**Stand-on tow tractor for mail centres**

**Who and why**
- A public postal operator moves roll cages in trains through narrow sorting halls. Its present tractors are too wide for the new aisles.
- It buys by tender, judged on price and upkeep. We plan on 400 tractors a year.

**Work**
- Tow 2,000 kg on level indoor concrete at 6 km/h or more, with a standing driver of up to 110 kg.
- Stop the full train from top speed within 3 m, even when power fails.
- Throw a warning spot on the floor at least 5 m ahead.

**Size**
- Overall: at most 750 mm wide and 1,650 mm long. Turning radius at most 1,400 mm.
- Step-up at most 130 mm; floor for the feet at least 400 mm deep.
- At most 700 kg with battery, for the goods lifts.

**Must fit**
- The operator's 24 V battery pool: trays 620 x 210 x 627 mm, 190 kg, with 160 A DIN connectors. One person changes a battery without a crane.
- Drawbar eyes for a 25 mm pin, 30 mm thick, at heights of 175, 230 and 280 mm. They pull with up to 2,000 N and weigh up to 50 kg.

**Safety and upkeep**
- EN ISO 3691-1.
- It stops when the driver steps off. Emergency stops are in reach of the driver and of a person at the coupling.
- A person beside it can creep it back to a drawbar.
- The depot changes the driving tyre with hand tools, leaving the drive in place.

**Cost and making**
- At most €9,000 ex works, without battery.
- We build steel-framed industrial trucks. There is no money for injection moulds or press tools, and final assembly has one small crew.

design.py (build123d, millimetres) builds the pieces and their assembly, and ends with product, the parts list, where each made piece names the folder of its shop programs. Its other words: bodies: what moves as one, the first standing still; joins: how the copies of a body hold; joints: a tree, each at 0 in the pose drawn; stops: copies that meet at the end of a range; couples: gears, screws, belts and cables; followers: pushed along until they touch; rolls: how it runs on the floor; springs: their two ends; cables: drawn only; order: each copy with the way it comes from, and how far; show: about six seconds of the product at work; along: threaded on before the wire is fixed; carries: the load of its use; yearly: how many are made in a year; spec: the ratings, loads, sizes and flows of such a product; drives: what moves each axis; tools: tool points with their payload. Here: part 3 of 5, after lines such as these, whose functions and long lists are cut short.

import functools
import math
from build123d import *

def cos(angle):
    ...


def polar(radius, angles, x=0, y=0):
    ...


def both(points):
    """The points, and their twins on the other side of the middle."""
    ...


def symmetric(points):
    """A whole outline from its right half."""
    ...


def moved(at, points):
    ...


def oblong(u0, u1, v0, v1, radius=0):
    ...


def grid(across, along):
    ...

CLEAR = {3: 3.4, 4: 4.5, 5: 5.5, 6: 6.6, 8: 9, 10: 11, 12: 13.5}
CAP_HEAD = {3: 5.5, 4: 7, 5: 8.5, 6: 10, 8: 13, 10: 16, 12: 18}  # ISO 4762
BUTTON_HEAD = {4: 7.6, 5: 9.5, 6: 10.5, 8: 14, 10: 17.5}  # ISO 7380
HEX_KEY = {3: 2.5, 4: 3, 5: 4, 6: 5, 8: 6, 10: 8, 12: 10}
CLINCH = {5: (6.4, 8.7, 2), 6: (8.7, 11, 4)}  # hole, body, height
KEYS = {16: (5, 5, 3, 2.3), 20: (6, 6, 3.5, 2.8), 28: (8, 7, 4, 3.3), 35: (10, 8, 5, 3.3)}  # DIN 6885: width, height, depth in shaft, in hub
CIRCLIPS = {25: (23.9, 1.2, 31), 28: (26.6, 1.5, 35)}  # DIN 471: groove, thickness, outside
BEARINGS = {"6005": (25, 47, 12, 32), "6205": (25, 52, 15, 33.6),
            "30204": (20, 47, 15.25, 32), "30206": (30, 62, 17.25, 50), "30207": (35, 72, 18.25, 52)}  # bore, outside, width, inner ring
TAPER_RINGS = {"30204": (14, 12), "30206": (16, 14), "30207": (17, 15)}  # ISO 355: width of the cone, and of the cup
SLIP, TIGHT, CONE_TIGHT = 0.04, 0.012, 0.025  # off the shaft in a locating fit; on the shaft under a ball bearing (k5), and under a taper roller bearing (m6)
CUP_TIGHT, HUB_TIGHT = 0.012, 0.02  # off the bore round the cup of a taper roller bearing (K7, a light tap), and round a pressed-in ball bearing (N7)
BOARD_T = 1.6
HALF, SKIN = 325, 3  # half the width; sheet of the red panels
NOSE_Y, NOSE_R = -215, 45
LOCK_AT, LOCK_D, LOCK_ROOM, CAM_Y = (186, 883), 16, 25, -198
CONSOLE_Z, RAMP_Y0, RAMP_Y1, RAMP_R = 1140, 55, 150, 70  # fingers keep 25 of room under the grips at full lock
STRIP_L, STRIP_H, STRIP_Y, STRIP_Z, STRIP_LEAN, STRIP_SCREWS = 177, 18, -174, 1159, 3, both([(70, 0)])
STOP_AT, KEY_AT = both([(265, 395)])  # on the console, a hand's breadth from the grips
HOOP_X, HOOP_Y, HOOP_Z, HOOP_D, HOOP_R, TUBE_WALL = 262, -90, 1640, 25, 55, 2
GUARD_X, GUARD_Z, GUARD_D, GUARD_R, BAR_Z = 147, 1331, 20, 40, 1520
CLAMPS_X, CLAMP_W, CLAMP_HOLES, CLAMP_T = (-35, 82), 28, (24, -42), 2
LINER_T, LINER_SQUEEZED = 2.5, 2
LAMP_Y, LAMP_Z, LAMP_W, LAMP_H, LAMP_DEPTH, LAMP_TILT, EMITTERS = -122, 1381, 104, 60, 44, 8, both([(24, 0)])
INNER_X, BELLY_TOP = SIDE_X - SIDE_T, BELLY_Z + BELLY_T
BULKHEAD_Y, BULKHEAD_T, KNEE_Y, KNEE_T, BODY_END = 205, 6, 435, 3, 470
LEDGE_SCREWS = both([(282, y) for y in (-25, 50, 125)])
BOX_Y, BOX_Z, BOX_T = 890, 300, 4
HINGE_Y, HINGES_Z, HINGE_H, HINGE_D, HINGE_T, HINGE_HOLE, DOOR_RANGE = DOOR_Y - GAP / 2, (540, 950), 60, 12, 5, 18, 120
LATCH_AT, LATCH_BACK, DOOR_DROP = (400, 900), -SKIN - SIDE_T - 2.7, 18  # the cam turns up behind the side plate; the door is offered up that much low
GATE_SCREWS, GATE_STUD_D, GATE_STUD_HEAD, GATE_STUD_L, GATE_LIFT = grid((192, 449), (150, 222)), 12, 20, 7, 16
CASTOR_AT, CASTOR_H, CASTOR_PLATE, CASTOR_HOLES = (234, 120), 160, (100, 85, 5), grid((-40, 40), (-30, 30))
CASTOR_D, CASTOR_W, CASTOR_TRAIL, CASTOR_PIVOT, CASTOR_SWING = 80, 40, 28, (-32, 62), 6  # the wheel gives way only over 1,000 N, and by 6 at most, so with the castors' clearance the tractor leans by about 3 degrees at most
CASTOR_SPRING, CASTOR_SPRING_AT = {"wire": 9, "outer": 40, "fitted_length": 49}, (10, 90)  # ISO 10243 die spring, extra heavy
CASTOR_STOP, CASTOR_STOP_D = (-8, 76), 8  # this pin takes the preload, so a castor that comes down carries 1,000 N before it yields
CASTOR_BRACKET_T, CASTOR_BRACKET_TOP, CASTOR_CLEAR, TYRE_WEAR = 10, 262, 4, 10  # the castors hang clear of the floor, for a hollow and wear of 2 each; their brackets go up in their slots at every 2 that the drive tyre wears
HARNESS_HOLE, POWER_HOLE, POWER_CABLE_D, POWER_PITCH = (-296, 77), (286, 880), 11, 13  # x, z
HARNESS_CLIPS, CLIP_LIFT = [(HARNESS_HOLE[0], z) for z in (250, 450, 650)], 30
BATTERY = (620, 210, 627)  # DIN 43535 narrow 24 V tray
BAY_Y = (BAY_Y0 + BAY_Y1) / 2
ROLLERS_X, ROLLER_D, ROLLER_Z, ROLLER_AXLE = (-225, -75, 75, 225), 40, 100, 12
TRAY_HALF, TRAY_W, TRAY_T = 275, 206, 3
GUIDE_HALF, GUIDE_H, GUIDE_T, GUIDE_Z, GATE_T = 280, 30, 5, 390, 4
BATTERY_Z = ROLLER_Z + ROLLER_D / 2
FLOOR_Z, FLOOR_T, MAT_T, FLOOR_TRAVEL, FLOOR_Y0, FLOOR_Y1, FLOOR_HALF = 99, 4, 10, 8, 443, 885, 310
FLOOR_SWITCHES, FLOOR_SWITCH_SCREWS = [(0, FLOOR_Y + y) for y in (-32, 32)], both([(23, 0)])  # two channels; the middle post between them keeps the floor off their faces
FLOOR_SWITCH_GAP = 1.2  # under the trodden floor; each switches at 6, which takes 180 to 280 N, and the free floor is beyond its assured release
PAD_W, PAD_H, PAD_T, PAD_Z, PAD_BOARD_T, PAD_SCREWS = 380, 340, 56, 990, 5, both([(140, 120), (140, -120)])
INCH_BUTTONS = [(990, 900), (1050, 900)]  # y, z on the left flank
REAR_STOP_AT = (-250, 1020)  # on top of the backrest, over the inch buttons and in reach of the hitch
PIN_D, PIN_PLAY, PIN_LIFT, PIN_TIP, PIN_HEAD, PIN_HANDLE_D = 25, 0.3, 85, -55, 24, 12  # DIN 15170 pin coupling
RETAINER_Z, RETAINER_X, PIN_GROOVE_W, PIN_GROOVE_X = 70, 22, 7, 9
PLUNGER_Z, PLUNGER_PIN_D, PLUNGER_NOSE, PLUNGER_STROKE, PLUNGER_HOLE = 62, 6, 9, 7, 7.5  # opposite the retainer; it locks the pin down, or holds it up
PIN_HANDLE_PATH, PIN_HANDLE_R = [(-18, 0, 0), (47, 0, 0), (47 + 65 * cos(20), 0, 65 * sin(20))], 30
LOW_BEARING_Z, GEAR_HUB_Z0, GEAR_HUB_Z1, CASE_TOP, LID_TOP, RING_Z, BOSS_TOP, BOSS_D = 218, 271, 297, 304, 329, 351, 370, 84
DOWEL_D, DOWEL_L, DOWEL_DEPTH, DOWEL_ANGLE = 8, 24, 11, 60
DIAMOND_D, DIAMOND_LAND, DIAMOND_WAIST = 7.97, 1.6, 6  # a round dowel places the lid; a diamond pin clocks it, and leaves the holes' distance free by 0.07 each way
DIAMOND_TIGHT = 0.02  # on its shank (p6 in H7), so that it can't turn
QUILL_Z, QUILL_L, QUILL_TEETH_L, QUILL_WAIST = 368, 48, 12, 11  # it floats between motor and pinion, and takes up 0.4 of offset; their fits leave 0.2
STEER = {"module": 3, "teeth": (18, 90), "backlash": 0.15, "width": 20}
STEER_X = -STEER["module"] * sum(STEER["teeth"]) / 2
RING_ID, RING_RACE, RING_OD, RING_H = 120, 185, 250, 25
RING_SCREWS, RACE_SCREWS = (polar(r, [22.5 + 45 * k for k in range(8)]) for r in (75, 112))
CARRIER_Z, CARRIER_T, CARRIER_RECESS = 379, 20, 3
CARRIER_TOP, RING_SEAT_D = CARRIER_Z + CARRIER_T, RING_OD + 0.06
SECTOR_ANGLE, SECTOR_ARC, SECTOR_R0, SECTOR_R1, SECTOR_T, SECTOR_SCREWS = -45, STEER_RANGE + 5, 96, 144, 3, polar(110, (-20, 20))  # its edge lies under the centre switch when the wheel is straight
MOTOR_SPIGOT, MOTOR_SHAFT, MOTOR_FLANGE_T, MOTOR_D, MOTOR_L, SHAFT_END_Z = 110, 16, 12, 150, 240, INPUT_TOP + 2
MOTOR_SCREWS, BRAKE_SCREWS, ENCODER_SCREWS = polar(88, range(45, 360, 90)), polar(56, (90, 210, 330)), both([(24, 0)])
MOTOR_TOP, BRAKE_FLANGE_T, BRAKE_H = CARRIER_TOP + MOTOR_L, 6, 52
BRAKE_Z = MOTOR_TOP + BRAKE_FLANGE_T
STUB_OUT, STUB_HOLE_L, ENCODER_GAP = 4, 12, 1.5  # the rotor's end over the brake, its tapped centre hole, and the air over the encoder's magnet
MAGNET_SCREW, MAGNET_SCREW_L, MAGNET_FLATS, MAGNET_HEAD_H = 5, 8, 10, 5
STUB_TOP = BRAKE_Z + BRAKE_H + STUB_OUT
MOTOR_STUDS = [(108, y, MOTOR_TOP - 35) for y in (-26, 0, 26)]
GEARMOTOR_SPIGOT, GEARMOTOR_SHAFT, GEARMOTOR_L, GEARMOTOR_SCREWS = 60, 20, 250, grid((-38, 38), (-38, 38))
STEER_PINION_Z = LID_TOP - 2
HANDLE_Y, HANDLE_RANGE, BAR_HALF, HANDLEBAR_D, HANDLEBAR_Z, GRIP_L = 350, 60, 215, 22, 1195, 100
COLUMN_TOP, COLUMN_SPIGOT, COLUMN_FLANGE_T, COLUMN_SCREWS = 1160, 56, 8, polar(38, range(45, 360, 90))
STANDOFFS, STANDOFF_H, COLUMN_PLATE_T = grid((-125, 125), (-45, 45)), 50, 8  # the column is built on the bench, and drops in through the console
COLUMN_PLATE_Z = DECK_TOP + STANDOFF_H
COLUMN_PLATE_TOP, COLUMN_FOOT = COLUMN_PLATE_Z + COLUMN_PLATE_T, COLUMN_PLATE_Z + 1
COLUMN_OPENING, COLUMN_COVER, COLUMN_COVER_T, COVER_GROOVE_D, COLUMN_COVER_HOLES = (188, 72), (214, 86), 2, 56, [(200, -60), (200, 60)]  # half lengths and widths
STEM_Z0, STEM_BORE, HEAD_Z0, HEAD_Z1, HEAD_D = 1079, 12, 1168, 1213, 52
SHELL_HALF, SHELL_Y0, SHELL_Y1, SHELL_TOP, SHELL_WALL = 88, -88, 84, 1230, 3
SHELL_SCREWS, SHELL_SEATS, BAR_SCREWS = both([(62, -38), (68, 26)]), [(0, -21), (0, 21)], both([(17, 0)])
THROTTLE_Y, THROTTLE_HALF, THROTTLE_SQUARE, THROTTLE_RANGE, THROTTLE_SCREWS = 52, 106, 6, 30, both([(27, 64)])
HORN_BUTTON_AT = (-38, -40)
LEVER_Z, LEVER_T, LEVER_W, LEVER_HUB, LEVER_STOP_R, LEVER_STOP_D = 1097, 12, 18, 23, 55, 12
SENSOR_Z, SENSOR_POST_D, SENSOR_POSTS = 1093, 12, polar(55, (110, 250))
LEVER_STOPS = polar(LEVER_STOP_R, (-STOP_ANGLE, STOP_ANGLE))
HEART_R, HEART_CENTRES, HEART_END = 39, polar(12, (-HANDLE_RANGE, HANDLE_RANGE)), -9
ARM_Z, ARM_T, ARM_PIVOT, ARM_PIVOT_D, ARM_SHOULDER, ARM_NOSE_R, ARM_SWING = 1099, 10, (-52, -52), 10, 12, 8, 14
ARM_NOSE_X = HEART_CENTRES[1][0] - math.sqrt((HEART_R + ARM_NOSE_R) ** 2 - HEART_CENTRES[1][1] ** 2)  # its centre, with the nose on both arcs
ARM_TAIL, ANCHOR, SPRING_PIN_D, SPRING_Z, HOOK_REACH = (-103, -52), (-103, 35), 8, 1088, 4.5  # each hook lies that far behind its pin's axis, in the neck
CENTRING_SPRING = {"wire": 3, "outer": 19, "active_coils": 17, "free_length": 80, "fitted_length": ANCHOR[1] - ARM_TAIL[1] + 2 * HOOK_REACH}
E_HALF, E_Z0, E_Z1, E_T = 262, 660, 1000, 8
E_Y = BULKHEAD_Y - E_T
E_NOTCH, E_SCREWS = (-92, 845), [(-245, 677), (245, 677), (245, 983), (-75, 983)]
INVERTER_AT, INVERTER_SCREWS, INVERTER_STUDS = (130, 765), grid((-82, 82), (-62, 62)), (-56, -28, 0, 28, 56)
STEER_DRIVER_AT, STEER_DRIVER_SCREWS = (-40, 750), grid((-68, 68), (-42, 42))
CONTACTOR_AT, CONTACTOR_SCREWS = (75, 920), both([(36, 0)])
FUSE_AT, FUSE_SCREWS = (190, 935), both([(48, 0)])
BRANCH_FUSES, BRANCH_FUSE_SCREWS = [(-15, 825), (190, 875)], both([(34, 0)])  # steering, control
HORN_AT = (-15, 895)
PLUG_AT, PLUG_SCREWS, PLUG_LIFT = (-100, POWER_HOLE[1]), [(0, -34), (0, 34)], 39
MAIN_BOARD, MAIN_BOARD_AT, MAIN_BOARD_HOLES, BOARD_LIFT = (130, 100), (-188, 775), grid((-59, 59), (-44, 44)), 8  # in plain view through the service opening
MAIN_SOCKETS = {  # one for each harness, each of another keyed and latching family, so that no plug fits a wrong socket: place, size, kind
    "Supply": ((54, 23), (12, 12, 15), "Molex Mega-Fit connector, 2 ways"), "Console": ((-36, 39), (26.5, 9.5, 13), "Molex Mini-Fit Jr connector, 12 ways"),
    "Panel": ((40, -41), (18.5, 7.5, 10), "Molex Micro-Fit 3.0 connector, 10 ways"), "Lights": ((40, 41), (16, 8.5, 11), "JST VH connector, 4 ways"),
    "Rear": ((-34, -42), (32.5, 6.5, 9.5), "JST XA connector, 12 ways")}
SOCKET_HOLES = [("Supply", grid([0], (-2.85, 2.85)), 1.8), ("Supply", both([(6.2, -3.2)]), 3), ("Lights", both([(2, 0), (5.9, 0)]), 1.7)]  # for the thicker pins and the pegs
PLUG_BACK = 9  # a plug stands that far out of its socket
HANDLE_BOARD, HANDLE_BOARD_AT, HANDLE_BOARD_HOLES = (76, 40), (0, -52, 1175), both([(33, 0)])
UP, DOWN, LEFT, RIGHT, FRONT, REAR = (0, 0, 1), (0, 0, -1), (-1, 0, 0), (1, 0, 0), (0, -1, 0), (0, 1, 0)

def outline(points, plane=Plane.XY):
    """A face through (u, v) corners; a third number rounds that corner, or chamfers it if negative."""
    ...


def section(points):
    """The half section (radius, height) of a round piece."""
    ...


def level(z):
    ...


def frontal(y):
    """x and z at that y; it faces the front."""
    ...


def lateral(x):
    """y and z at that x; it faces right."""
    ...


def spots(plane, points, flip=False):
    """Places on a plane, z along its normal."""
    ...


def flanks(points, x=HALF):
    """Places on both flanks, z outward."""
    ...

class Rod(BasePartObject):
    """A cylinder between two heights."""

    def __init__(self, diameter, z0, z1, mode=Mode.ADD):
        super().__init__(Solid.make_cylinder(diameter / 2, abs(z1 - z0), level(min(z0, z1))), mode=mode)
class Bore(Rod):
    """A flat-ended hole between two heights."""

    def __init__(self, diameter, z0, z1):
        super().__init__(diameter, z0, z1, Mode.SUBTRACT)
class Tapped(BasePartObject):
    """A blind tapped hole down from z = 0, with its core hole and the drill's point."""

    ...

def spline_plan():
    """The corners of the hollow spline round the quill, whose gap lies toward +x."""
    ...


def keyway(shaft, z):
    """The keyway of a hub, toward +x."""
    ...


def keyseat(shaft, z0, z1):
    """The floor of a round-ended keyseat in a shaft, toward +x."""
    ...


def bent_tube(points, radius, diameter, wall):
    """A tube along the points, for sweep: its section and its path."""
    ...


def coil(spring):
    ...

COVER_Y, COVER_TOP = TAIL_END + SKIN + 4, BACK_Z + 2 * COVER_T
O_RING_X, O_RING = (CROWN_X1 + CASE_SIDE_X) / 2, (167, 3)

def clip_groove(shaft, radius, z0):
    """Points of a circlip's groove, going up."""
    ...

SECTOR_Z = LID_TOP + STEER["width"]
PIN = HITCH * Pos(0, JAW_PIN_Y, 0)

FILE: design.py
def make_pin_handle():
    with BuildPart() as handle:
        sweep(*bent_tube(PIN_HANDLE_PATH, PIN_HANDLE_R, PIN_HANDLE_D, 0))
    return handle.part


# ================================================================ handle
COLUMN = Pos(0, HANDLE_Y, 0)
THROTTLE = COLUMN * Pos(0, THROTTLE_Y, HANDLEBAR_Z) * Rot(0, 90, 0)
STEM_FLAT = (9.5, STEM_Z0, LEVER_Z + LEVER_T)  # from the axis to each of two flats, from, to


def make_column_plate():
    """Carries the column's housing, the lever's stops, the centring arm, the spring's anchor and the sensor."""
    with BuildPart() as plate:
        extrude(outline(symmetric([(50, -70, 40), (140, -62, 12), (140, 62, 12), (50, 70, 40)])), amount=COLUMN_PLATE_T)
        for points, diameter in (([(0, 0)], COLUMN_SPIGOT + 0.4), (STANDOFFS, CLEAR[8]), (COLUMN_SCREWS, 6), ([ARM_PIVOT], 8), ([ANCHOR], SPRING_PIN_D), (SENSOR_POSTS, 5), (LEVER_STOPS, LEVER_STOP_D)):
            with Locations(points):
                Bore(diameter, 0, COLUMN_PLATE_T)
    return plate.part


def make_column_housing():
    """Holds the stem's two bearings."""
    seat, width, flange = (BEARINGS["6005"][1] - HUB_TIGHT) / 2, BEARINGS["6005"][2], COLUMN_PLATE_TOP + COLUMN_FLANGE_T
    low, high = CONSOLE_Z - 0.5, CONSOLE_Z + COLUMN_COVER_T + 0.5
    with BuildPart() as housing:
        revolve(section([(seat, COLUMN_FOOT, -0.5), (COLUMN_SPIGOT / 2, COLUMN_FOOT, -0.5), (COLUMN_SPIGOT / 2, COLUMN_PLATE_TOP), (47, COLUMN_PLATE_TOP, -0.5), (47, flange, -0.5), (30, flange),
                         (30, low), (COVER_GROOVE_D / 2, low), (COVER_GROOVE_D / 2, high), (30, high), (30, COLUMN_TOP, -1),
                         (seat, COLUMN_TOP, -0.5), (seat, COLUMN_TOP - width), (20.5, COLUMN_TOP - width), (20.5, COLUMN_FOOT + width), (seat, COLUMN_FOOT + width)]), Axis.Z)
        with Locations(COLUMN_SCREWS):
            Bore(CLEAR[6], COLUMN_PLATE_TOP, flange)
    return housing.part


def handle_stem_section():
    """It slides into both bearings, so that it comes out again without a press."""
    bore, seat = STEM_BORE / 2, 12.5 - SLIP / 8
    return section([(bore, STEM_Z0), (seat, STEM_Z0, -0.8), *clip_groove(25, seat, COLUMN_FOOT - CIRCLIPS[25][1] - 0.1), (seat, COLUMN_TOP),
                    (15.5, COLUMN_TOP, -0.3), (15.5, HEAD_Z0), (HEAD_D / 2, HEAD_Z0, -0.5), (HEAD_D / 2, HEAD_Z1, -1), (bore, HEAD_Z1)])

def make_handle_stem():
    """Hollow for the handle's cable."""
    with BuildPart() as stem:
        revolve(handle_stem_section(), Axis.Z)
        for way in (-1, 1):
            extrude(outline(oblong(-10, 10, STEM_FLAT[1], STEM_FLAT[2]), frontal(way * STEM_FLAT[0])), amount=-5 * way, mode=Mode.SUBTRACT)
        with Locations(spots(Plane.YZ, [(0, HANDLEBAR_Z)])):
            Bore(HANDLEBAR_D + 0.1, -HEAD_D, HEAD_D)
        with Locations(BAR_SCREWS):
            Bore(6, HANDLEBAR_Z, HEAD_Z1)
        with Locations(spots(level(HEAD_Z0), SHELL_SEATS, True)):
            Tapped(4, 9)
    return stem.part


def make_handlebar():
    with BuildPart() as bar:
        with BuildSketch(Plane.YZ):
            Circle(HANDLEBAR_D / 2)
            Circle(HANDLEBAR_D / 2 - TUBE_WALL, mode=Mode.SUBTRACT)
        extrude(amount=BAR_HALF, both=True)
        Bore(STEM_BORE + 0.5, -HANDLEBAR_D, HANDLEBAR_D)  # the cable's bush crosses it
    return bar.part


def lever_plan(stock=0):
    """With stock on its outline; its hole takes the stem's two flats, and the set screw takes up the play."""
    side = [(HEART_END - 8, -LEVER_HUB), (16, -LEVER_HUB, 10), (22, -LEVER_W / 2, 8), (LEVER_STOP_R + 10, -LEVER_W / 2, 6)]
    with BuildSketch() as hole:
        Circle(12.65)
        Rectangle(30, 2 * STEM_FLAT[0] + 0.3, mode=Mode.INTERSECT)
    with BuildSketch() as plan:
        with Locations(HEART_CENTRES):
            Circle(HEART_R)
        split(bisect_by=lateral(HEART_END), keep=Keep.BOTTOM)
        add(outline([*side, *[(p[0], -p[1], *p[2:]) for p in reversed(side)]]))
        fillet([corner for corner in plan.vertices() if abs(corner.X - HEART_END) < 0.01 or (corner.X < 0 and abs(corner.Y) < 0.01)], 5)
        if stock:
            offset(amount=stock)
        add(hole.sketch, mode=Mode.SUBTRACT)
    return plan.sketch


def make_centring_lever():
    """Its greased cam is the handle's detent."""
    with BuildPart() as lever:
        extrude(lever_plan(), amount=LEVER_T)
        with Locations(spots(Plane.XZ, [(0, LEVER_T / 2)], True)):
            Bore(6, 0, LEVER_HUB)
    return lever.part


def arm_plan():
    (x, y), tail, tip, r = ARM_PIVOT, ARM_TAIL[0] - 9, ARM_NOSE_X + ARM_NOSE_R, ARM_NOSE_R
    return outline([(tip, -r, r), (tip, r, r), (x - 6, r, 12), (x - 12, y + 10, 10), (tail, y + 9, 8), (tail, y - 9, 8), (x + 11, y - 11, 11), (x + 5, -r, 5)])


def make_centring_arm():
    """A bell crank: the spring pulls its tail, and its nose presses on the lever's cam."""
    with BuildPart() as arm:
        extrude(arm_plan(), amount=ARM_T)
        for at, diameter in ((ARM_PIVOT, ARM_PIVOT_D), (ARM_TAIL, SPRING_PIN_D)):
            with Locations(at):
                Bore(diameter, 0, ARM_T)
    return arm.part


def make_sensor_post():
    """Carries the angle sensor, out of the lever's way."""
    height = COLUMN_PLATE_Z - SENSOR_Z
    with BuildPart() as post:
        revolve(section([(CLEAR[5] / 2, 0), (SENSOR_POST_D / 2, 0, -0.3), (SENSOR_POST_D / 2, height, -0.3), (CLEAR[5] / 2, height)]), Axis.Z)
    return post.part


def make_centring_spring():
    with BuildPart() as spring:
        add(coil(CENTRING_SPRING))
        with Locations(spots(Plane.XZ, [(0, HOOK_REACH), (0, CENTRING_SPRING["fitted_length"] - HOOK_REACH)])):
            Bore(SPRING_PIN_D, -CENTRING_SPRING["outer"], CENTRING_SPRING["outer"])
    return spring.part


@functools.cache
def head_skin(inset):
    """The handle's head as a solid, inset from its outer face."""
    with BuildPart() as skin:
        half = SHELL_HALF - inset
        plan = symmetric([(half - 22, SHELL_Y0 + inset, 36 - inset), (half, -15, 90 - inset), (half, SHELL_Y1 - inset, 28 - inset)])
        extrude(outline(plan, level(HEAD_Z0 - SHELL_WALL + inset)), amount=SHELL_TOP - HEAD_Z0 + SHELL_WALL - 2 * inset)
        fillet(skin.faces().sort_by(Axis.Z)[-1].edges(), 20 - inset)
        fillet(skin.faces().sort_by(Axis.Z)[0].edges(), 10 - inset)
    return skin.part


def head_shell(keep):
    """One half of the head, with the notches for handlebar and throttle shaft."""
    with BuildPart() as shell:
        add(head_skin(0))
        add(head_skin(SHELL_WALL), mode=Mode.SUBTRACT)
        with Locations(SHELL_SCREWS):
            Rod(13, HEAD_Z0 - 1, SHELL_TOP - SHELL_WALL + 1)
        add(head_skin(0), mode=Mode.INTERSECT)
        for y, diameter in ((0, HANDLEBAR_D + 0.5), (THROTTLE_Y, 10)):
            with Locations(spots(Plane.YZ, [(y, HANDLEBAR_Z)])):
                Bore(diameter, -BAR_HALF, BAR_HALF)
        split(bisect_by=level(HANDLEBAR_Z), keep=keep)
    return shell.part


THROTTLE_SEAT, SHELL_SCREW_Z = HANDLEBAR_Z - 14, HANDLEBAR_Z - 5
HANDLE_BOARD_SCREWS = moved(HANDLE_BOARD_AT, HANDLE_BOARD_HOLES)


def make_lower_shell():
    floor, hem = HEAD_Z0 - SHELL_WALL, CONSOLE_Z + COLUMN_COVER_T + 3
    with BuildPart() as shell:
        add(head_shell(Keep.BOTTOM))
        revolve(section([(34, hem), (37, hem), (41, floor + 1), (38, floor + 1)]), Axis.Z)  # skirt round the stem
        Bore(31.6, floor, HEAD_Z0)
        with Locations(SHELL_SEATS):
            Bore(CLEAR[4], floor, HEAD_Z0)
        with Locations(SHELL_SCREWS):
            Bore(8, floor, SHELL_SCREW_Z)
            Bore(4, floor, HANDLEBAR_Z)
        for points, top in ((HANDLE_BOARD_SCREWS, HANDLE_BOARD_AT[2]), (THROTTLE_SCREWS, THROTTLE_SEAT)):
            with Locations(points):
                Rod(7.5, HEAD_Z0 - 1, top)
                Bore(2.3, top - 8.8, top)
    return shell.part


def make_upper_shell():
    with BuildPart() as shell:
        add(head_shell(Keep.TOP))
        with Locations(SHELL_SCREWS):
            Bore(2.8, HANDLEBAR_Z, HANDLEBAR_Z + 14)
        with Locations([HORN_BUTTON_AT]):
            Bore(16.4, SHELL_TOP - SHELL_WALL, SHELL_TOP)
    return shell.part


WING_Z0, WING_Z1 = SHELL_HALF + 2, THROTTLE_HALF + 3


def make_throttle_wing():
    """A butterfly for the thumb, on the square end of the throttle shaft."""
    with BuildPart() as wing:
        extrude(outline([(-30, 6, 4), (-30, 16, 4), (0, 10, 30), (30, 16, 4), (30, 6, 4), (0, -14, 14)], level(WING_Z0)), amount=WING_Z1 - WING_Z0)
        half = THROTTLE_SQUARE / 2 + 0.1
        extrude(outline(oblong(-half, half, -half, half), level(WING_Z0)), amount=THROTTLE_HALF - WING_Z0, mode=Mode.SUBTRACT)
        Bore(CLEAR[3], THROTTLE_HALF, WING_Z1)
    return wing.part


# ================================================================ electrics
def on_panel(at, lift=0):
    """A place on the electrical panel: x right, y up, z toward the front."""
    return frontal(E_Y - lift).location * Pos(*at)


def make_electrical_panel():
    """The controllers' heat sink."""
    holes = [(E_SCREWS, CLEAR[6]), (moved(INVERTER_AT, INVERTER_SCREWS) + [HORN_AT], 6), (moved(MAIN_BOARD_AT, MAIN_BOARD_HOLES), 3),
             (moved(STEER_DRIVER_AT, STEER_DRIVER_SCREWS) + moved(CONTACTOR_AT, CONTACTOR_SCREWS) + moved(FUSE_AT, FUSE_SCREWS), 5),
             *[(moved(at, BRANCH_FUSE_SCREWS), 5) for at in BRANCH_FUSES]]
    with BuildPart() as panel:
        corners = [(-E_HALF, E_Z0), (E_HALF, E_Z0), (E_HALF, E_Z1), (E_NOTCH[0], E_Z1), E_NOTCH, (-E_HALF, E_NOTCH[1])]
        extrude(outline([(*corner, 10) for corner in corners], Plane.XZ), amount=E_T)
        for points, diameter in holes:
            with Locations(spots(Plane.XZ, points)):
                Bore(diameter, 0, E_T)
    return panel.part


def bare_board(size, holes):
    """Drawn without its small parts."""
    with BuildPart() as board:
        extrude(outline(oblong(-size[0] / 2, size[0] / 2, -size[1] / 2, size[1] / 2, 3)), amount=BOARD_T)
        with Locations(holes):
            Bore(3.2, 0, BOARD_T)
    return board.part


def make_distribution_board():
    with BuildPart() as board:
        add(bare_board(MAIN_BOARD, MAIN_BOARD_HOLES))
        for name, points, diameter in SOCKET_HOLES:
            with Locations(moved(MAIN_SOCKETS[name][0], points)):
                Bore(diameter, 0, BOARD_T)
    return board.part


def make_handle_board():
    return bare_board(HANDLE_BOARD, HANDLE_BOARD_HOLES)


# ================================================================ standard parts
def hexagon(across_flats, z):
    return outline(polar(across_flats / 2 / cos(30), range(0, 360, 60)), level(z))


@functools.cache
def make_screw(standard, size, length):
    shank, tip = size / 2, min(0.6, 0.12 * size)
    stem = [(0, -length), (shank, -length, -tip), (shank, 0)]
    with BuildPart() as screw:
        if standard == "ISO4762":
            top, key = size, HEX_KEY[size]
            revolve(section([*stem, (CAP_HEAD[size] / 2, 0), (CAP_HEAD[size] / 2, top, -size / 10), (0, top)]), Axis.Z)
        elif standard == "ISO7380":
            top, key, head = 0.55 * size, HEX_KEY[size - (1 if size < 8 else 2)], BUTTON_HEAD[size] / 2
            revolve(section([*stem, (head, 0), (head, 0.15 * top), (0.72 * head, top, 0.6 * size), (0, top)]), Axis.Z)
        elif standard == "ISO4026":
            top, key = 0, size / 2
            revolve(section([*stem, (0, 0)]), Axis.Z)
        else:  # pan head, for plastics
            top, key = 0.8 * size, 0.55 * size
            revolve(section([(0, -length), (0.1 * size, -length), (shank, 0.8 * size - length), (shank, 0), (0.95 * size, 0), (0.95 * size, top, 0.4 * size), (0, top)]), Axis.Z)
        extrude(hexagon(key, top), amount=-0.4 * size, mode=Mode.SUBTRACT)
    return screw.part


def make_nut(size, across_flats, height, collar=0):
    with BuildPart() as nut:
        extrude(hexagon(across_flats, 0), amount=height)
        if collar:
            Rod(0.9 * across_flats, 0, height + collar)
        Bore(size, 0, height + collar)
    return nut.part


def make_ring(bore, outside, top, edge=0, bottom=0):
    """A washer, shim, spacer, seal or bearing ring."""
    with BuildPart() as ring:
        revolve(section(oblong(bore / 2, outside / 2, bottom, top, -edge)), Axis.Z)
    return ring.part


def make_inner_ring(name):
    """A taper bearing stands on the back of its cup, and the back of its cone is its top."""
    bore, _, width, race = BEARINGS[name]
    return make_ring(bore, race, width, 0.6, width - TAPER_RINGS.get(name, [width])[0])


def make_outer_ring(name):
    _, outside, width, race = BEARINGS[name]
    return make_ring(race, outside, TAPER_RINGS.get(name, [width])[-1], 0.6)


def make_circlip(shaft):
    groove, thickness, outside = CIRCLIPS[shaft]
    with BuildPart() as clip:
        add(make_ring(groove, outside, thickness))
        extrude(outline(oblong(-outside, 0, -2, 2)), amount=thickness, mode=Mode.SUBTRACT)
    return clip.part


def make_key(shaft, z0, z1):
    with BuildPart() as key:
        extrude(keyseat(shaft, z0, z1), amount=KEYS[shaft][1])
    return key.part


def make_pin(diameter, length, neck=0):
    """A dowel; with a neck at that height, a spring's anchor."""
    r = diameter / 2
    groove = [(r, neck - 1.6), (r - 1, neck - 1), (r - 1, neck + 1), (r, neck + 1.6)] if neck else []
    with BuildPart() as pin:
        revolve(section([(0, 0), (r, 0, -0.6), *groove, (r, length, -0.6), (0, length)]), Axis.Z)
    return pin.part


def make_diamond_pin():
    """Its round shank is pressed in; its head bears on two lands, toward +y and -y."""
    shank, head, land = (DOWEL_D + DIAMOND_TIGHT) / 2, DIAMOND_D / 2, DIAMOND_LAND / 2
    corner = math.sqrt(head ** 2 - land ** 2)
    relief = [(shank, shank), (land, shank), (land, corner), (DIAMOND_WAIST / 2, 0), (land, -corner), (land, -shank), (shank, -shank)]
    with BuildPart() as pin:
        revolve(section([(0, 0), (shank, 0, -0.6), (shank, DOWEL_DEPTH - 0.5), (head, DOWEL_DEPTH - 0.5), (head, DOWEL_L, -0.6), (0, DOWEL_L)]), Axis.Z)
        for way in (-1, 1):
            extrude(outline([(way * u, v) for u, v in relief], level(DOWEL_DEPTH - 0.5)), amount=DOWEL_L, mode=Mode.SUBTRACT)
    return pin.part


def make_shoulder_screw():
    """Its shoulder seats on z = 0, and its thread points to -z."""
    r, top = (ARM_PIVOT_D - SLIP) / 2, ARM_SHOULDER + 7
    with BuildPart() as screw:
        revolve(section([(0, -13), (4, -13, -0.6), (4, 0), (r, 0), (r, ARM_SHOULDER), (8, ARM_SHOULDER), (8, top, -0.8), (0, top)]), Axis.Z)
        extrude(hexagon(5, top), amount=-4, mode=Mode.SUBTRACT)
    return screw.part


def make_clinch_nut(size):
    shank, body, height = CLINCH[size]
    with BuildPart() as nut:
        revolve(section([(size / 2, -0.9), (shank / 2, -0.9), (shank / 2, 0), (body / 2, 0), (body / 2, height), (size / 2, height)]), Axis.Z)
    return nut.part


def make_o_ring():
    with BuildPart() as ring:
        Torus(sum(O_RING) / 2, O_RING[1] / 2)
    return ring.part


def make_grommet(hole, wall, barb=3):
    r, lip = hole / 2, hole / 2 + 3
    with BuildPart() as grommet:
        revolve(section([(r - 3, -wall - 2), (r + barb, -wall - 2, 1), (r + barb, -wall), (r, -wall), (r, 0), (lip, 0), (lip, 2, 1), (r - 3, 2)]), Axis.Z)
    return grommet.part


def make_cable_seal():
    """A grommet that closes round the two battery cables."""
    with BuildPart() as seal:
        add(make_grommet(36, BULKHEAD_T))
        Rod(31, -BULKHEAD_T - 2, 2)
        Rod(38, -BULKHEAD_T, 0)  # squeezed in its hole
        with Locations([(0, way * POWER_PITCH / 2) for way in (-1, 1)]):
            Bore(POWER_CABLE_D, -BULKHEAD_T - 2, 2)
    return seal.part


def make_gate_stud():
    neck = GATE_T + 0.5
    with BuildPart() as stud:
        revolve(section([(4.2, 0), (GATE_STUD_D / 2, 0), (GATE_STUD_D / 2, neck), (GATE_STUD_HEAD / 2, neck, -0.3), (GATE_STUD_HEAD / 2, GATE_STUD_L, -0.8), (4.2, GATE_STUD_L)]), Axis.Z)
    return stud.part


def make_standoff():
    with BuildPart() as standoff:
        extrude(hexagon(13, 0), amount=STANDOFF_H)
        revolve(section([(0, -12), (4, -12, -0.6), (4, 0), (0, 0)]), Axis.Z)
        Bore(8, STANDOFF_H - 16, STANDOFF_H)
    return standoff.part


def make_cable_bush(hole, length):
    r = hole / 2
    with BuildPart() as bush:
        revolve(section([(r - 1, -length), (r, -length, -0.4), (r, 0), (r + 2, 0), (r + 2, 1.5), (r - 1, 1.5, 0.8)]), Axis.Z)
    return bush.part


def make_saddle_liner():
    """Half a sleeve, whose lips go round the saddle's edges."""
    r, half = GUARD_D / 2, CLAMP_W / 2
    side = [(r + LINER_T, half), (r + LINER_T + 2, half), (r + LINER_T + 2, half + 1.5), (r, half + 1.5)]
    with BuildPart() as liner:
        revolve(section([*side, *[(u, -v) for u, v in reversed(side)]]), Axis.Z)
        split(bisect_by=frontal(0))
    return liner.part


def make_cable_clip():
    """A ring on a stand-off, whose split foot snaps into a hole of 6.5."""
    barb, tip = -BULKHEAD_T - 0.1, -BULKHEAD_T - 4
    with BuildPart() as clip:
        revolve(section([(0, tip), (2.5, tip), (3.7, barb), (3.15, barb), (3.15, 0), (7, 0), (7, 2), (3, 2), (3, CLIP_LIFT), (0, CLIP_LIFT)]), Axis.Z)
        extrude(outline(oblong(-1.6, 1.6, -4, 4)), amount=tip, mode=Mode.SUBTRACT)
        with Locations(spots(Plane.XZ, [(0, CLIP_LIFT)])):
            Rod(19, -5, 5)
            Bore(16, -5, 5)
    return clip.part


def make_plug(size, length, head):
    with BuildPart() as plug:
        Rod(size, -length, 0)
        extrude(hexagon(size + 4, 0), amount=head)
    return plug.part


# ================================================================ bought units
def eared_base(screws, size, thickness, width):
    """The foot of a unit: a plate round its screws, for extrude."""
    with BuildSketch() as base:
        u, v = (max(max(abs(p[k]) for p in screws) + width / 2, width / 2) for k in (0, 1))
        RectangleRounded(2 * u, 2 * v, 3)
        with Locations(screws):
            Circle(CLEAR[size] / 2, mode=Mode.SUBTRACT)
    return base.sketch, thickness


def make_traction_motor():
    with BuildPart() as motor:
        r, foot = MOTOR_D / 2, CARRIER_TOP + MOTOR_FLANGE_T
        revolve(section([(12.5, CARRIER_TOP - 4), (MOTOR_SPIGOT / 2 - SLIP, CARRIER_TOP - 4, -1), (MOTOR_SPIGOT / 2 - SLIP, CARRIER_TOP), (99, CARRIER_TOP), (99, foot, -1), (r, foot), (r, MOTOR_TOP, -3),
                         (12.5, MOTOR_TOP), (12.5, MOTOR_TOP - 28), (48, MOTOR_TOP - 28), (48, foot + 16), (12.5, foot + 16)]), Axis.Z)
        with PolarLocations(r + 1, 24, 7.5), Locations((0, 0, (foot + MOTOR_TOP) / 2 - 20)):
            Box(7, 5, 130)  # cooling ribs
        extrude(outline(oblong(60, 94, -42, 42, 4), level(MOTOR_TOP - 52)), amount=34)
        with Locations(spots(Plane.YZ, [p[1:] for p in MOTOR_STUDS])):
            Rod(8, 90, MOTOR_STUDS[0][0])
        extrude(outline(oblong(-10, 10, 70, 88), level(MOTOR_TOP - 42)), amount=14)  # socket of the winding probe
        with Locations(MOTOR_SCREWS):
            Bore(CLEAR[8], CARRIER_TOP, foot)
        with Locations(spots(level(MOTOR_TOP), BRAKE_SCREWS)):
            Bore(6, 0, -17)
    return motor.part


def make_motor_rotor():
    low, high = CARRIER_TOP + MOTOR_FLANGE_T + 16, MOTOR_TOP - 28
    with BuildPart() as rotor:
        end = MOTOR_SHAFT / 2 - SLIP / 4
        revolve(section([(0, SHAFT_END_Z), (12.5, SHAFT_END_Z, -1), (12.5, low), (16, low), (16, low + 22), (47.5, low + 22), (47.5, high - 22), (16, high - 22),
                         (16, high), (12.5, high), (12.5, MOTOR_TOP - 1), (end, MOTOR_TOP - 1), (end, STUB_TOP, -0.8), (0, STUB_TOP)]), Axis.Z)
        extrude(outline(spline_plan(), level(SHAFT_END_Z)), amount=QUILL_Z + QUILL_L + 1 - SHAFT_END_Z, mode=Mode.SUBTRACT)
        extrude(keyseat(MOTOR_SHAFT, BRAKE_Z + 1, BRAKE_Z + 19), amount=KEYS[MOTOR_SHAFT][1])
        Bore(MAGNET_SCREW, STUB_TOP, STUB_TOP - STUB_HOLE_L)
    return rotor.part


def make_brake_flange():
    """The disc's lower lining rubs on it, and not on the motor."""
    with BuildPart() as flange:
        revolve(section(oblong(20, 63.5, 0, BRAKE_FLANGE_T, -0.5)), Axis.Z)
        with Locations(BRAKE_SCREWS):
            Bore(CLEAR[6], 0, BRAKE_FLANGE_T)
    return flange.part


def make_brake_magnet():
    with BuildPart() as magnet:
        revolve(section([(18, 17.3), (63.5, 17.3), (63.5, BRAKE_H, -2), (9, BRAKE_H), (9, 24), (18, 24)]), Axis.Z)  # 0.3 air gap
        extrude(outline(oblong(-7, 7, 60, 70), level(30)), amount=12)
        with Locations(BRAKE_SCREWS):
            Rod(11, 0, 20)
            Bore(CLEAR[6], 0, BRAKE_H)
        with Locations(spots(level(BRAKE_H), ENCODER_SCREWS)):
            Bore(4, 0, -10)
    return magnet.part


def make_brake_armature():
    with BuildPart() as armature:
        revolve(section(oblong(20, 63, 9, 17)), Axis.Z)
        with Locations(BRAKE_SCREWS):
            Bore(11, 9, 17)
    return armature.part


def make_brake_disc():
    with BuildPart() as disc:
        revolve(section([(MOTOR_SHAFT / 2, 1), (34, 1), (34, 0), (48, 0), (48, 9), (34, 9), (34, 8), (16, 8), (16, 20), (MOTOR_SHAFT / 2, 20)]), Axis.Z)
        extrude(keyway(MOTOR_SHAFT, 0), amount=20, mode=Mode.SUBTRACT)
    return disc.part


def make_brake_dust_band():
    return make_ring(127, 130, 26, bottom=-4)


def make_encoder_magnet():
    """It turns with the rotor, and its non-magnetic head holds the magnet off the steel shaft."""
    with BuildPart() as screw:
        revolve(section([(0, -MAGNET_SCREW_L), (MAGNET_SCREW / 2, -MAGNET_SCREW_L, -0.6), (MAGNET_SCREW / 2, 0), (0, 0)]), Axis.Z)
        extrude(hexagon(MAGNET_FLATS, 0), amount=MAGNET_HEAD_H)
    return screw.part


def make_motor_encoder():
    with BuildPart() as encoder:
        extrude(*eared_base(ENCODER_SCREWS, 4, 3, 12))
        Rod(36, 0, 20)
        extrude(outline(oblong(-7, 7, 10, 26), level(7)), amount=10)
        Bore(19, 0, STUB_OUT + MAGNET_HEAD_H + ENCODER_GAP)
    return encoder.part


def make_steering_motor():
    nose = GEARMOTOR_SPIGOT / 2 - SLIP
    with BuildPart() as motor:
        extrude(*eared_base(GEARMOTOR_SCREWS, 8, MOTOR_FLANGE_T, 19))
        revolve(section([(0, -28), (nose, -28, -1), (nose, 5), (41, 5), (41, 80, -2), (36, 80), (36, 86), (40, 86), (40, GEARMOTOR_L - 30, -2), (30, GEARMOTOR_L - 30), (30, GEARMOTOR_L, -3), (0, GEARMOTOR_L)]), Axis.Z)
        extrude(outline(oblong(-14, 14, 30, 54, 2), level(148)), amount=24)
        extrude(outline(oblong(-8, 8, 24, 40), level(GEARMOTOR_L - 21)), amount=12)
        Bore(26, -28, 20)
    return motor.part


def make_steering_motor_shaft():
    seat, end = GEARMOTOR_SHAFT / 2 - SLIP / 4, STEER_PINION_Z + 0.5
    with BuildPart() as shaft:
        revolve(section([(0, end), (seat, end, -0.8), (seat, RING_Z), (13, RING_Z), (13, CARRIER_TOP + 20), (0, CARRIER_TOP + 20)]), Axis.Z)
        extrude(keyseat(GEARMOTOR_SHAFT, end + 2, RING_Z - 2), amount=KEYS[GEARMOTOR_SHAFT][1])
        Bore(6, end, end + 14)
    return shaft.part


RING_SEAT = RING_Z + RING_H - 9
RACE_TOP = CARRIER_Z + CARRIER_RECESS


def make_swivel_inner_ring():
    with BuildPart() as ring:
        revolve(section(oblong(RING_ID / 2, RING_RACE / 2, RING_Z, RING_Z + RING_H, -1)), Axis.Z)
        with Locations(RING_SCREWS):
            Bore(CLEAR[8], RING_Z, RING_SEAT)
            Bore(15, RING_SEAT, RING_Z + RING_H)
    return ring.part


def make_swivel_outer_ring():
    with BuildPart() as ring:
        revolve(section(oblong(RING_RACE / 2, RING_OD / 2, RACE_TOP - RING_H, RACE_TOP, -1)), Axis.Z)
        with Locations(RACE_SCREWS):
            Bore(8, RACE_TOP - 17, RACE_TOP)
    return ring.part


CENTRE_SWITCH_Z, CENTRE_SWITCH_L = SECTOR_Z + SECTOR_T + 2, 70


def make_centre_switch():
    with BuildPart() as switch:
        Rod(12, 0, CENTRE_SWITCH_L - 8)
        Rod(9, 0, CENTRE_SWITCH_L)
    return switch.part


# The castor is drawn standing on z = 0, with its swivel on z and its wheel trailing toward +y.
CASTOR_CROWN = CASTOR_SPRING_AT[1] + CASTOR_SPRING["fitted_length"]
CASTOR_ARM_X, CASTOR_FORK_X, CASTOR_SHEET, CASTOR_PIN = CASTOR_W / 2 + 6, CASTOR_W / 2 + 11, 4, 10
CASTOR_AXLE, CASTOR_HINGE = spots(Plane.YZ, [(CASTOR_TRAIL, CASTOR_D / 2), CASTOR_PIVOT])


def make_castor_plate():
    length, width, thickness = CASTOR_PLATE
    with BuildPart() as plate:
        extrude(outline(oblong(-length / 2, length / 2, -width / 2, width / 2, 8), level(CASTOR_H)), amount=-thickness)
        Rod(72, CASTOR_CROWN + 6, CASTOR_H)  # ball race
        Rod(20, CASTOR_CROWN + 1, CASTOR_H)
        with Locations(CASTOR_HOLES):
            Bore(CLEAR[8], CASTOR_H - thickness, CASTOR_H)
    return plate.part


def make_castor_fork():
    (y, z), top = CASTOR_PIVOT, CASTOR_CROWN + 6
    with BuildPart() as fork:
        extrude(outline([(y - 12, z - 12, 10), (y + 20, z - 12, 10), (32, CASTOR_CROWN - 24), (32, top), (-28, top), (y - 12, z + 38, 20)], Plane.YZ), amount=CASTOR_FORK_X, both=True)
        extrude(outline(oblong(-50, 50, 0, CASTOR_CROWN), Plane.YZ), amount=CASTOR_FORK_X - CASTOR_SHEET, both=True, mode=Mode.SUBTRACT)
        Bore(20, CASTOR_CROWN + 1, top)
        with Locations(CASTOR_HINGE):
            Rod(CASTOR_PIN, -CASTOR_FORK_X, CASTOR_FORK_X)
        with Locations(spots(Plane.YZ, [CASTOR_STOP])):
            Rod(CASTOR_STOP_D, -CASTOR_FORK_X, CASTOR_FORK_X)
    return fork.part


def make_castor_arm():
    (y, z), (seat_y, seat) = CASTOR_PIVOT, CASTOR_SPRING_AT
    stop = Vector(CASTOR_STOP) - Vector(CASTOR_PIVOT)
    with BuildPart() as arm:
        side = [(y - 11, z - 8, 8), (CASTOR_TRAIL + 12, CASTOR_D / 2 - 16, 10), (seat_y + 22, seat), (seat_y - 24, seat), (y - 11, z + 8, 8)]
        extrude(outline(side, Plane.YZ), amount=CASTOR_ARM_X, both=True)
        extrude(outline(oblong(-50, 50, 0, seat - 5), Plane.YZ), amount=CASTOR_ARM_X - CASTOR_SHEET, both=True, mode=Mode.SUBTRACT)
        with Locations(CASTOR_HINGE):
            Bore(CASTOR_PIN, -CASTOR_ARM_X, CASTOR_ARM_X)
        with BuildSketch(Plane.YZ), Locations(CASTOR_PIVOT):  # the stop pin's slot ends the travel both ways
            SlotCenterPoint((stop + stop.rotate(Axis.Z, -CASTOR_SWING)) / 2, stop, CASTOR_STOP_D + 0.1)
        extrude(amount=CASTOR_ARM_X, both=True, mode=Mode.SUBTRACT)
        with Locations(CASTOR_AXLE):
            Rod(CASTOR_PIN, -CASTOR_ARM_X, CASTOR_ARM_X)
    return arm.part


def make_castor_wheel():
    rim, half = CASTOR_D / 2, CASTOR_W / 2
    with BuildPart() as wheel:
        revolve(section([(CASTOR_PIN / 2, -half), (rim, -half, 4), (rim, half, 4), (CASTOR_PIN / 2, half)]), Axis.Z)
    return wheel.part


def make_castor_spring():
    return coil(CASTOR_SPRING)


def hinge_half(way):
    """The leaf toward the front (-1) has the pin and the outer knuckles; z is the axis, and +x is outward."""
    face, half = -HINGE_D / 2, HINGE_H / 2
    with BuildPart() as leaf:
        extrude(outline([(0, -half), (way * half, -half, 5), (way * half, half, 5), (0, half)], lateral(face)), amount=HINGE_T, dir=RIGHT)
        Rod(HINGE_D, -half, half)
        for low, high in [(-half, -half / 2), (half / 2, half)] if way > 0 else [(-half / 2, half / 2)]:
            Bore(HINGE_D + 0.6, low, high)
        Rod(HINGE_D / 2, -half, half, Mode.SUBTRACT if way > 0 else Mode.ADD)
        with Locations(spots(lateral(face), grid([way * HINGE_HOLE], (-HINGE_HOLE, HINGE_HOLE)))):
            Bore(CLEAR[6], 0, HINGE_T)
    return leaf.part


def make_hood_leaf():
    return hinge_half(-1)


def make_door_leaf():
    return hinge_half(1)


PLUNGER_NECK, PLUNGER_COLLAR = 14, (-6, -4)


def make_plunger_body():
    with BuildPart() as body:
        Rod(12, -PLUNGER_NOSE, 0)
        extrude(hexagon(14, 0), amount=6)
        Rod(11, 0, PLUNGER_NECK)
        Bore(PLUNGER_PIN_D, -PLUNGER_NOSE, PLUNGER_NECK)
        Bore(8.5, PLUNGER_COLLAR[0], PLUNGER_COLLAR[1] + PLUNGER_STROKE)
    return body.part


def make_plunger_pin():
    pin, tip = PLUNGER_PIN_D / 2, -PLUNGER_NOSE - PLUNGER_STROKE
    with BuildPart() as plunger:
        revolve(section([(0, tip), (pin, tip, -0.6), (pin, PLUNGER_NECK), (6, PLUNGER_NECK), (6, PLUNGER_NECK + 9, 2), (10.5, PLUNGER_NECK + 12, 1), (10.5, PLUNGER_NECK + 17, 3), (0, PLUNGER_NECK + 17)]), Axis.Z)
        Rod(8.4, *PLUNGER_COLLAR)
    return plunger.part


FLOOR_SWITCH_H = FLOOR_Z - FLOOR_TRAVEL - FLOOR_SWITCH_GAP - BELLY_TOP


def make_floor_switch():
    with BuildPart() as switch:
        extrude(*eared_base(FLOOR_SWITCH_SCREWS, 5, 4, 14))
        extrude(outline(oblong(-15, 15, -15, 15, 3)), amount=FLOOR_SWITCH_H)
    return switch.part


def make_battery_tray():
    length, width, height = BATTERY
    with BuildPart() as tray:
        extrude(outline(oblong(-length / 2, length / 2, -width / 2, width / 2, 5)), amount=height)
        extrude(outline(oblong(5 - length / 2, length / 2 - 5, 5 - width / 2, width / 2 - 5), level(5)), amount=height, mode=Mode.SUBTRACT)
        with Locations(spots(Plane.YZ, [(0, height - 24)])):
            Bore(25, -length, length)  # lifting eyes
    return tray.part


CELL_PITCH, CELL_TOP = (BATTERY[0] - 10) / 12, BATTERY[2] - 45
BATTERY_POSTS = [(-5.5 * CELL_PITCH, -60), (5.5 * CELL_PITCH, -60)]

def make_battery_cells():
    width, rows = BATTERY[1] / 2 - 5, [(k - 5.5) * CELL_PITCH for k in range(12)]
    with BuildPart() as cells:
        extrude(outline(oblong(-6 * CELL_PITCH, 6 * CELL_PITCH, -width, width), level(5)), amount=CELL_TOP - 25)
        for k, x in enumerate(rows):
            extrude(outline(oblong(x - CELL_PITCH / 2 + 1.5, x + CELL_PITCH / 2 - 1.5, 1 - width, width - 1), level(CELL_TOP - 20)), amount=20)
            if k:  # links from cell to cell
                y = 60 if k % 2 else -60
                extrude(outline(oblong(x - CELL_PITCH - 12, x + 12, y - 12, y + 12, 12), level(CELL_TOP)), amount=14)
        with Locations([(x, 0) for x in rows] + BATTERY_POSTS):
            Rod(26, CELL_TOP, CELL_TOP + 22)
        with Locations(spots(Plane.YZ, [(0, CELL_TOP + 25)])):  # the watering line links the plugs, and ends in a coupling by the left door
            Rod(10, rows[0] - 14, rows[-1])
            Rod(16, rows[0] - 22, rows[0] - 14)
    return cells.part


def make_battery_roller():
    return make_ring(ROLLER_AXLE, ROLLER_D, TRAY_W - 2 * TRAY_T - 6, 1)


def make_roller_axle():
    with BuildPart() as axle:
        Rod(ROLLER_AXLE, -TRAY_W / 2 - 4, TRAY_W / 2 + 4)
    return axle.part


def make_battery_socket():
    with BuildPart() as socket:
        extrude(*eared_base(PLUG_SCREWS, 5, 5, 16))
        extrude(outline(oblong(-45, 45, -24, 24, 3)), amount=PLUG_LIFT + 18)
        extrude(outline(oblong(-19, 19, PLUG_LIFT - 13, PLUG_LIFT + 13), lateral(-45)), amount=45, mode=Mode.SUBTRACT)
    return socket.part


def make_battery_plug():
    with BuildPart() as plug:
        extrude(outline(oblong(-19 - TIGHT, 19 + TIGHT, PLUG_LIFT - 13, PLUG_LIFT + 13), lateral(-45)), amount=45)
        extrude(outline(oblong(-24, 24, PLUG_LIFT - 18, PLUG_LIFT + 18, 3), lateral(-45)), amount=-80)
        extrude(outline(oblong(-115, -55, -5, 5, 3), level(PLUG_LIFT + 18)), amount=22)  # grip
    return plug.part


def socket_mouth(name, grow=0):
    """The floor of a socket's hollow; its cut corner keys the plug."""
    length, width, _ = MAIN_SOCKETS[name][1]
    u, v = length / 2 - 1 + grow, width / 2 - 1 + grow
    return outline([(-u, -v, -2), (u, -v), (u, v), (-u, v)], level(2))


def make_board_socket(name):
    """Drawn without its pins."""
    length, width, height = MAIN_SOCKETS[name][1]
    with BuildPart() as socket:
        extrude(outline(oblong(-length / 2, length / 2, -width / 2, width / 2)), amount=height)
        extrude(socket_mouth(name), amount=height, mode=Mode.SUBTRACT)
    return socket.part


def make_board_plug(name):
    length, width, height = MAIN_SOCKETS[name][1]
    with BuildPart() as plug:
        extrude(socket_mouth(name, TIGHT), amount=height - 2)
        extrude(outline(oblong(-length / 2, length / 2, -width / 2, width / 2, 0.5), level(height)), amount=PLUG_BACK)
        latch = [(0, height + 3), (0, height + 1), (0.3, height + 1), (0.3, height - 5), (1.6, height - 5), (2.6, height + PLUG_BACK), (1.4, height + PLUG_BACK), (1, height + 3)]
        extrude(outline(moved((width / 2, 0), latch), Plane.YZ), amount=2.5, both=True)
    return plug.part


INVERTER_STUD_V, INVERTER_STUD_H, INVERTER_PLUG = 30, 73, (-35, -35, 67)


def make_inverter():
    with BuildPart() as inverter:
        extrude(*eared_base(INVERTER_SCREWS, 6, 6, 16))
        extrude(outline(oblong(-73, 73, -66, 66, 8)), amount=55)
        with Locations([(u, INVERTER_STUD_V) for u in INVERTER_STUDS]):
            Rod(18, 55, 62)
            Rod(6, 62, INVERTER_STUD_H)
        u, v, height = INVERTER_PLUG
        extrude(outline(oblong(u - 28, u + 28, v - 13, v + 13, 3)), amount=height)
    return inverter.part


DRIVER_PLUGS, DRIVER_PLUG_H = grid((-40, 0, 40), (-28, 28)), 50


def make_steering_driver():
    with BuildPart() as driver:
        extrude(*eared_base(STEER_DRIVER_SCREWS, 5, 4, 14))
        extrude(outline(oblong(-60, 60, -47, 47, 6)), amount=40)
        with Locations(DRIVER_PLUGS):
            Box(26, 14, DRIVER_PLUG_H, align=(Align.CENTER, Align.CENTER, Align.MIN))
    return driver.part


CONTACTOR_STUDS, CONTACTOR_STUD_H, FUSE_STUDS, FUSE_STUD_H = both([(14, 20)]), 76, both([(28, 0)]), 38
BRANCH_STUDS, BRANCH_STUD_H = both([(15, 0)]), 28


def make_contactor():
    with BuildPart() as contactor:
        extrude(*eared_base(CONTACTOR_SCREWS, 5, 3, 16))
        extrude(outline(oblong(-27, 27, -40, 36, 5)), amount=60)
        with Locations(CONTACTOR_STUDS):
            Rod(8, 60, CONTACTOR_STUD_H)
    return contactor.part


def make_main_fuse():
    with BuildPart() as fuse:
        extrude(*eared_base(FUSE_SCREWS, 5, 4, 14))
        extrude(outline(oblong(-40, 40, -15, 15, 3)), amount=22)
        extrude(outline(oblong(-15, 15, -11, 11, 2)), amount=30)
        with Locations(FUSE_STUDS):
            Rod(8, 22, FUSE_STUD_H)
    return fuse.part


def make_branch_fuse():
    with BuildPart() as fuse:
        extrude(*eared_base(BRANCH_FUSE_SCREWS, 5, 4, 14))
        extrude(outline(oblong(-26, 26, -11, 11, 3)), amount=16)
        extrude(outline(oblong(-8, 8, -6, 6, 1)), amount=22)
        with Locations(BRANCH_STUDS):
            Rod(5, 16, BRANCH_STUD_H)
    return fuse.part


def make_horn():
    with BuildPart() as horn:
        extrude(outline(oblong(-9, 9, -9, 50, 8)), amount=3)
        Bore(CLEAR[6], 0, 3)
        revolve(section([(0, 2), (16, 2), (16, 14), (35, 16), (35, 28, 4), (0, 32)]).moved(Pos(0, 48)), Axis((0, 48, 0), UP))
    return horn.part


def make_light_strip():
    with BuildPart() as strip:
        extrude(outline(oblong(-STRIP_L / 2, STRIP_L / 2, -STRIP_H / 2, STRIP_H / 2, 7)), amount=11)
        fillet(strip.faces().sort_by(Axis.Z)[-1].edges(), 3)
        with Locations(STRIP_SCREWS):
            Bore(4, 0, 8)
    return strip.part


def make_blue_lamp():
    """Its light leaves along z; the pivot is the x axis."""
    with BuildPart() as lamp:
        extrude(outline(oblong(-LAMP_W / 2, LAMP_W / 2, -LAMP_H / 2, LAMP_H / 2, 18)), amount=LAMP_DEPTH / 2, both=True)
        with Locations((0, 0, -LAMP_DEPTH / 2)), GridLocations(12, 0, 6, 1):
            Box(5, LAMP_H, 16, mode=Mode.SUBTRACT)  # cooling fins
        with Locations(EMITTERS):
            Bore(45, LAMP_DEPTH / 2 - 4, LAMP_DEPTH / 2)
        with Locations(flanks([(0, 0)], LAMP_W / 2)):
            Bore(6, 0, -10)
    return lamp.part


def make_blue_lens():
    with BuildPart() as lens:
        revolve(section([(0, -4), (22.5, -4), (22.5, 1), (12, 7, 20), (0, 7)]), Axis.Z)
    return lens.part


def panel_device(head, barrel, depth):
    """A control that goes through a round hole; head is its half section above the panel."""
    with BuildPart() as device:
        revolve(section([(0, -depth), (barrel / 2 - 1.5, -depth), (barrel / 2 - 1.5, -16), (barrel / 2, -16), (barrel / 2, 0), *head]), Axis.Z)
    return device.part


def make_stop_button():
    return panel_device([(15, 0), (15, 9), (10, 9), (10, 19), (20, 19), (20, 33, 8), (0, 33)], 22, 45)


def make_key_switch():
    with BuildPart() as switch:
        add(panel_device([(15, 0), (15, 10, -2), (0, 10)], 22, 45))
        extrude(outline([(-4, 9), (4, 9), (4, 14), (12, 18, 3), (12, 36, 8), (-12, 36, 8), (-12, 18, 3), (-4, 14)], Plane.XZ), amount=1.5, both=True)
    return switch.part


def make_inch_button():
    return panel_device([(15, 0), (15, 3, -1), (11, 3), (11, 2), (0, 2)], 22, 45)


def make_horn_button():
    return panel_device([(9, 0), (9, 2, -0.8), (6, 2), (6, 3, -0.5), (0, 3)], 16, 22)


def make_display():
    return panel_device([(29, 0), (29, 5, -1.5), (24, 5), (24, 3), (0, 3)], 52, 45)


LOCK = frontal(NOSE_Y).location * Pos(*LOCK_AT)
CAM_BACK = NOSE_Y - CAM_Y - 2


def make_lock_body(back=CAM_BACK):
    with BuildPart() as body:
        revolve(section([(5.5, back + 3), (LOCK_D / 2, back + 3), (LOCK_D / 2, 0), (11, 0), (11, 3, -1.5), (5.5, 3)]), Axis.Z)
    return body.part


def make_lock_plug(back=CAM_BACK):
    with BuildPart() as plug:
        Rod(11, back + 2.5, 3)
        extrude(outline(oblong(-3.5, 3.5, -3.5, 3.5), level(back + 0.2)), amount=3)
        extrude(outline(oblong(-1, 1, -4, 4), level(3)), amount=-4, mode=Mode.SUBTRACT)
        Bore(4, back, back + 11)
    return plug.part


def make_lock_cam(back=CAM_BACK):
    with BuildPart() as cam:
        extrude(outline(oblong(-8, 8, -46, 8, 7), level(back)), amount=2.5)
        extrude(outline(oblong(-3.5, 3.5, -3.5, 3.5), level(back + 0.2)), amount=3, mode=Mode.SUBTRACT)
        Bore(CLEAR[4], back, back + 1)
    return cam.part


def make_angle_sensor():
    with BuildPart() as sensor:
        for x, y in SENSOR_POSTS:
            with BuildSketch(level(SENSOR_Z - 6)):
                SlotCenterPoint((x / 2, y / 2), (x, y), 14)
            extrude(amount=6)
        Rod(56, SENSOR_Z - 12, SENSOR_Z)
        extrude(outline(oblong(-8, 8, -38, -24), level(SENSOR_Z - 11)), amount=10)
        Bore(29, SENSOR_Z - 12, SENSOR_Z)
        Bore(34, SENSOR_Z - 11, SENSOR_Z - 1)
        with Locations(SENSOR_POSTS):
            Bore(CLEAR[5], SENSOR_Z - 6, SENSOR_Z)
    return sensor.part


def make_sensor_ring():
    with BuildPart() as ring:
        revolve(section(oblong(12.5, 17, SENSOR_Z - 11, SENSOR_Z - 1)), Axis.Z)
        extrude(outline(oblong(-10, 10, STEM_FLAT[0], 13), level(SENSOR_Z - 11)), amount=10)
    return ring.part


def make_throttle_unit():
    with BuildPart() as unit:
        with Locations((0, THROTTLE_SCREWS[0][1], THROTTLE_SEAT)):
            add(extrude(*eared_base([(x, 0) for x, _ in THROTTLE_SCREWS], 3, 3, 9), mode=Mode.PRIVATE))
        extrude(outline(oblong(-20, 20, THROTTLE_Y - 16, THROTTLE_Y + 16, 2), level(THROTTLE_SEAT)), amount=28)
        with Locations(spots(Plane.YZ, [(THROTTLE_Y, HANDLEBAR_Z)])):
            Bore(9, -20, 20)
    return unit.part


def make_throttle_shaft():
    half = THROTTLE_SQUARE / 2
    with BuildPart() as shaft:
        extrude(outline(oblong(-half, half, -half, half)), amount=THROTTLE_HALF, both=True)
        Rod(9, -20, 20)
        for way in (-1, 1):
            Bore(3, way * THROTTLE_HALF, way * (THROTTLE_HALF - 8))
    return shaft.part


def make_grip():
    with BuildPart() as grip:
        bore = 0.97 * HANDLEBAR_D / 2
        revolve(section([(bore, -GRIP_L), (19, -GRIP_L, 1), (19, 5 - GRIP_L, 1), (15, 6 - GRIP_L), (17, -GRIP_L / 2, 200), (15, -6), (18, -4, 1), (18, 4, 3), (0, 4), (0, 0), (bore, 0)]), Axis.Z)
    return grip.part


# ================================================================ places
ON_FLANGE = Pos(0, 0, BRAKE_Z)
STEER_MOTOR, STEER_SHAFT = Pos(STEER_X, 0, CARRIER_TOP), Pos(STEER_X, 0, 0) * Rot(0, 0, 180 / STEER["teeth"][0])
CASTORS = [Pos(*at, CASTOR_CLEAR) for at in both([CASTOR_AT])]
HINGES = [Pos(way * (HALF + HINGE_D / 2), HINGE_Y, z) * Rot(0, 90 - way * 90, 0) for way in (-1, 1) for z in HINGES_Z]
LATCHES = [place * Rot(0, 0, turn) for place, turn in zip(flanks([LATCH_AT]), (0, 180))]
PLUNGER = PIN * spots(lateral(-RETAINER_X), [(0, PLUNGER_Z)], True)[0]
ROLLERS = [Pos(x, BAY_Y, ROLLER_Z) * Rot(90, 0, 0) for x in ROLLERS_X]
BATTERY_PLACE = Pos(0, BAY_Y, BATTERY_Z)
PAD = Pos(0, BOX_Y, PAD_Z) * Rot(90, 0, 0)
LAMP = Pos(0, LAMP_Y, LAMP_Z) * Rot(90 + LAMP_TILT, 0, 0)
PLUG = Pos(PLUG_AT[0], BULKHEAD_Y + BULKHEAD_T, PLUG_AT[1]) * Rot(-90, 0, 0)
SPRING_ENDS = [COLUMN * Pos(x, y + way * HOOK_REACH, SPRING_Z) for (x, y), way in ((ARM_TAIL, -1), (ANCHOR, 1))]
WINGS = [THROTTLE * Rot(0, 180, 0), THROTTLE]
INCH_PLACES = spots(lateral(-HALF), INCH_BUTTONS, True)
STOP_PLACE, KEY_PLACE, REAR_STOP_PLACE = *spots(level(CONSOLE_Z), [STOP_AT, KEY_AT]), Pos(*REAR_STOP_AT, COVER_TOP)
HORN_BUTTON_PLACE = COLUMN * Pos(*HORN_BUTTON_AT, SHELL_TOP)
MAIN_BOARD_PLACE, HANDLE_BOARD_PLACE = on_panel(MAIN_BOARD_AT, BOARD_LIFT), COLUMN * Pos(*HANDLE_BOARD_AT)
SOCKET_PLACES = {name: MAIN_BOARD_PLACE * Pos(*at, BOARD_T) for name, (at, _, _) in MAIN_SOCKETS.items()}
FLIP = Rot(180, 0, 0)
MIDDLE_LEDGE = LEDGE_SCREWS[4]
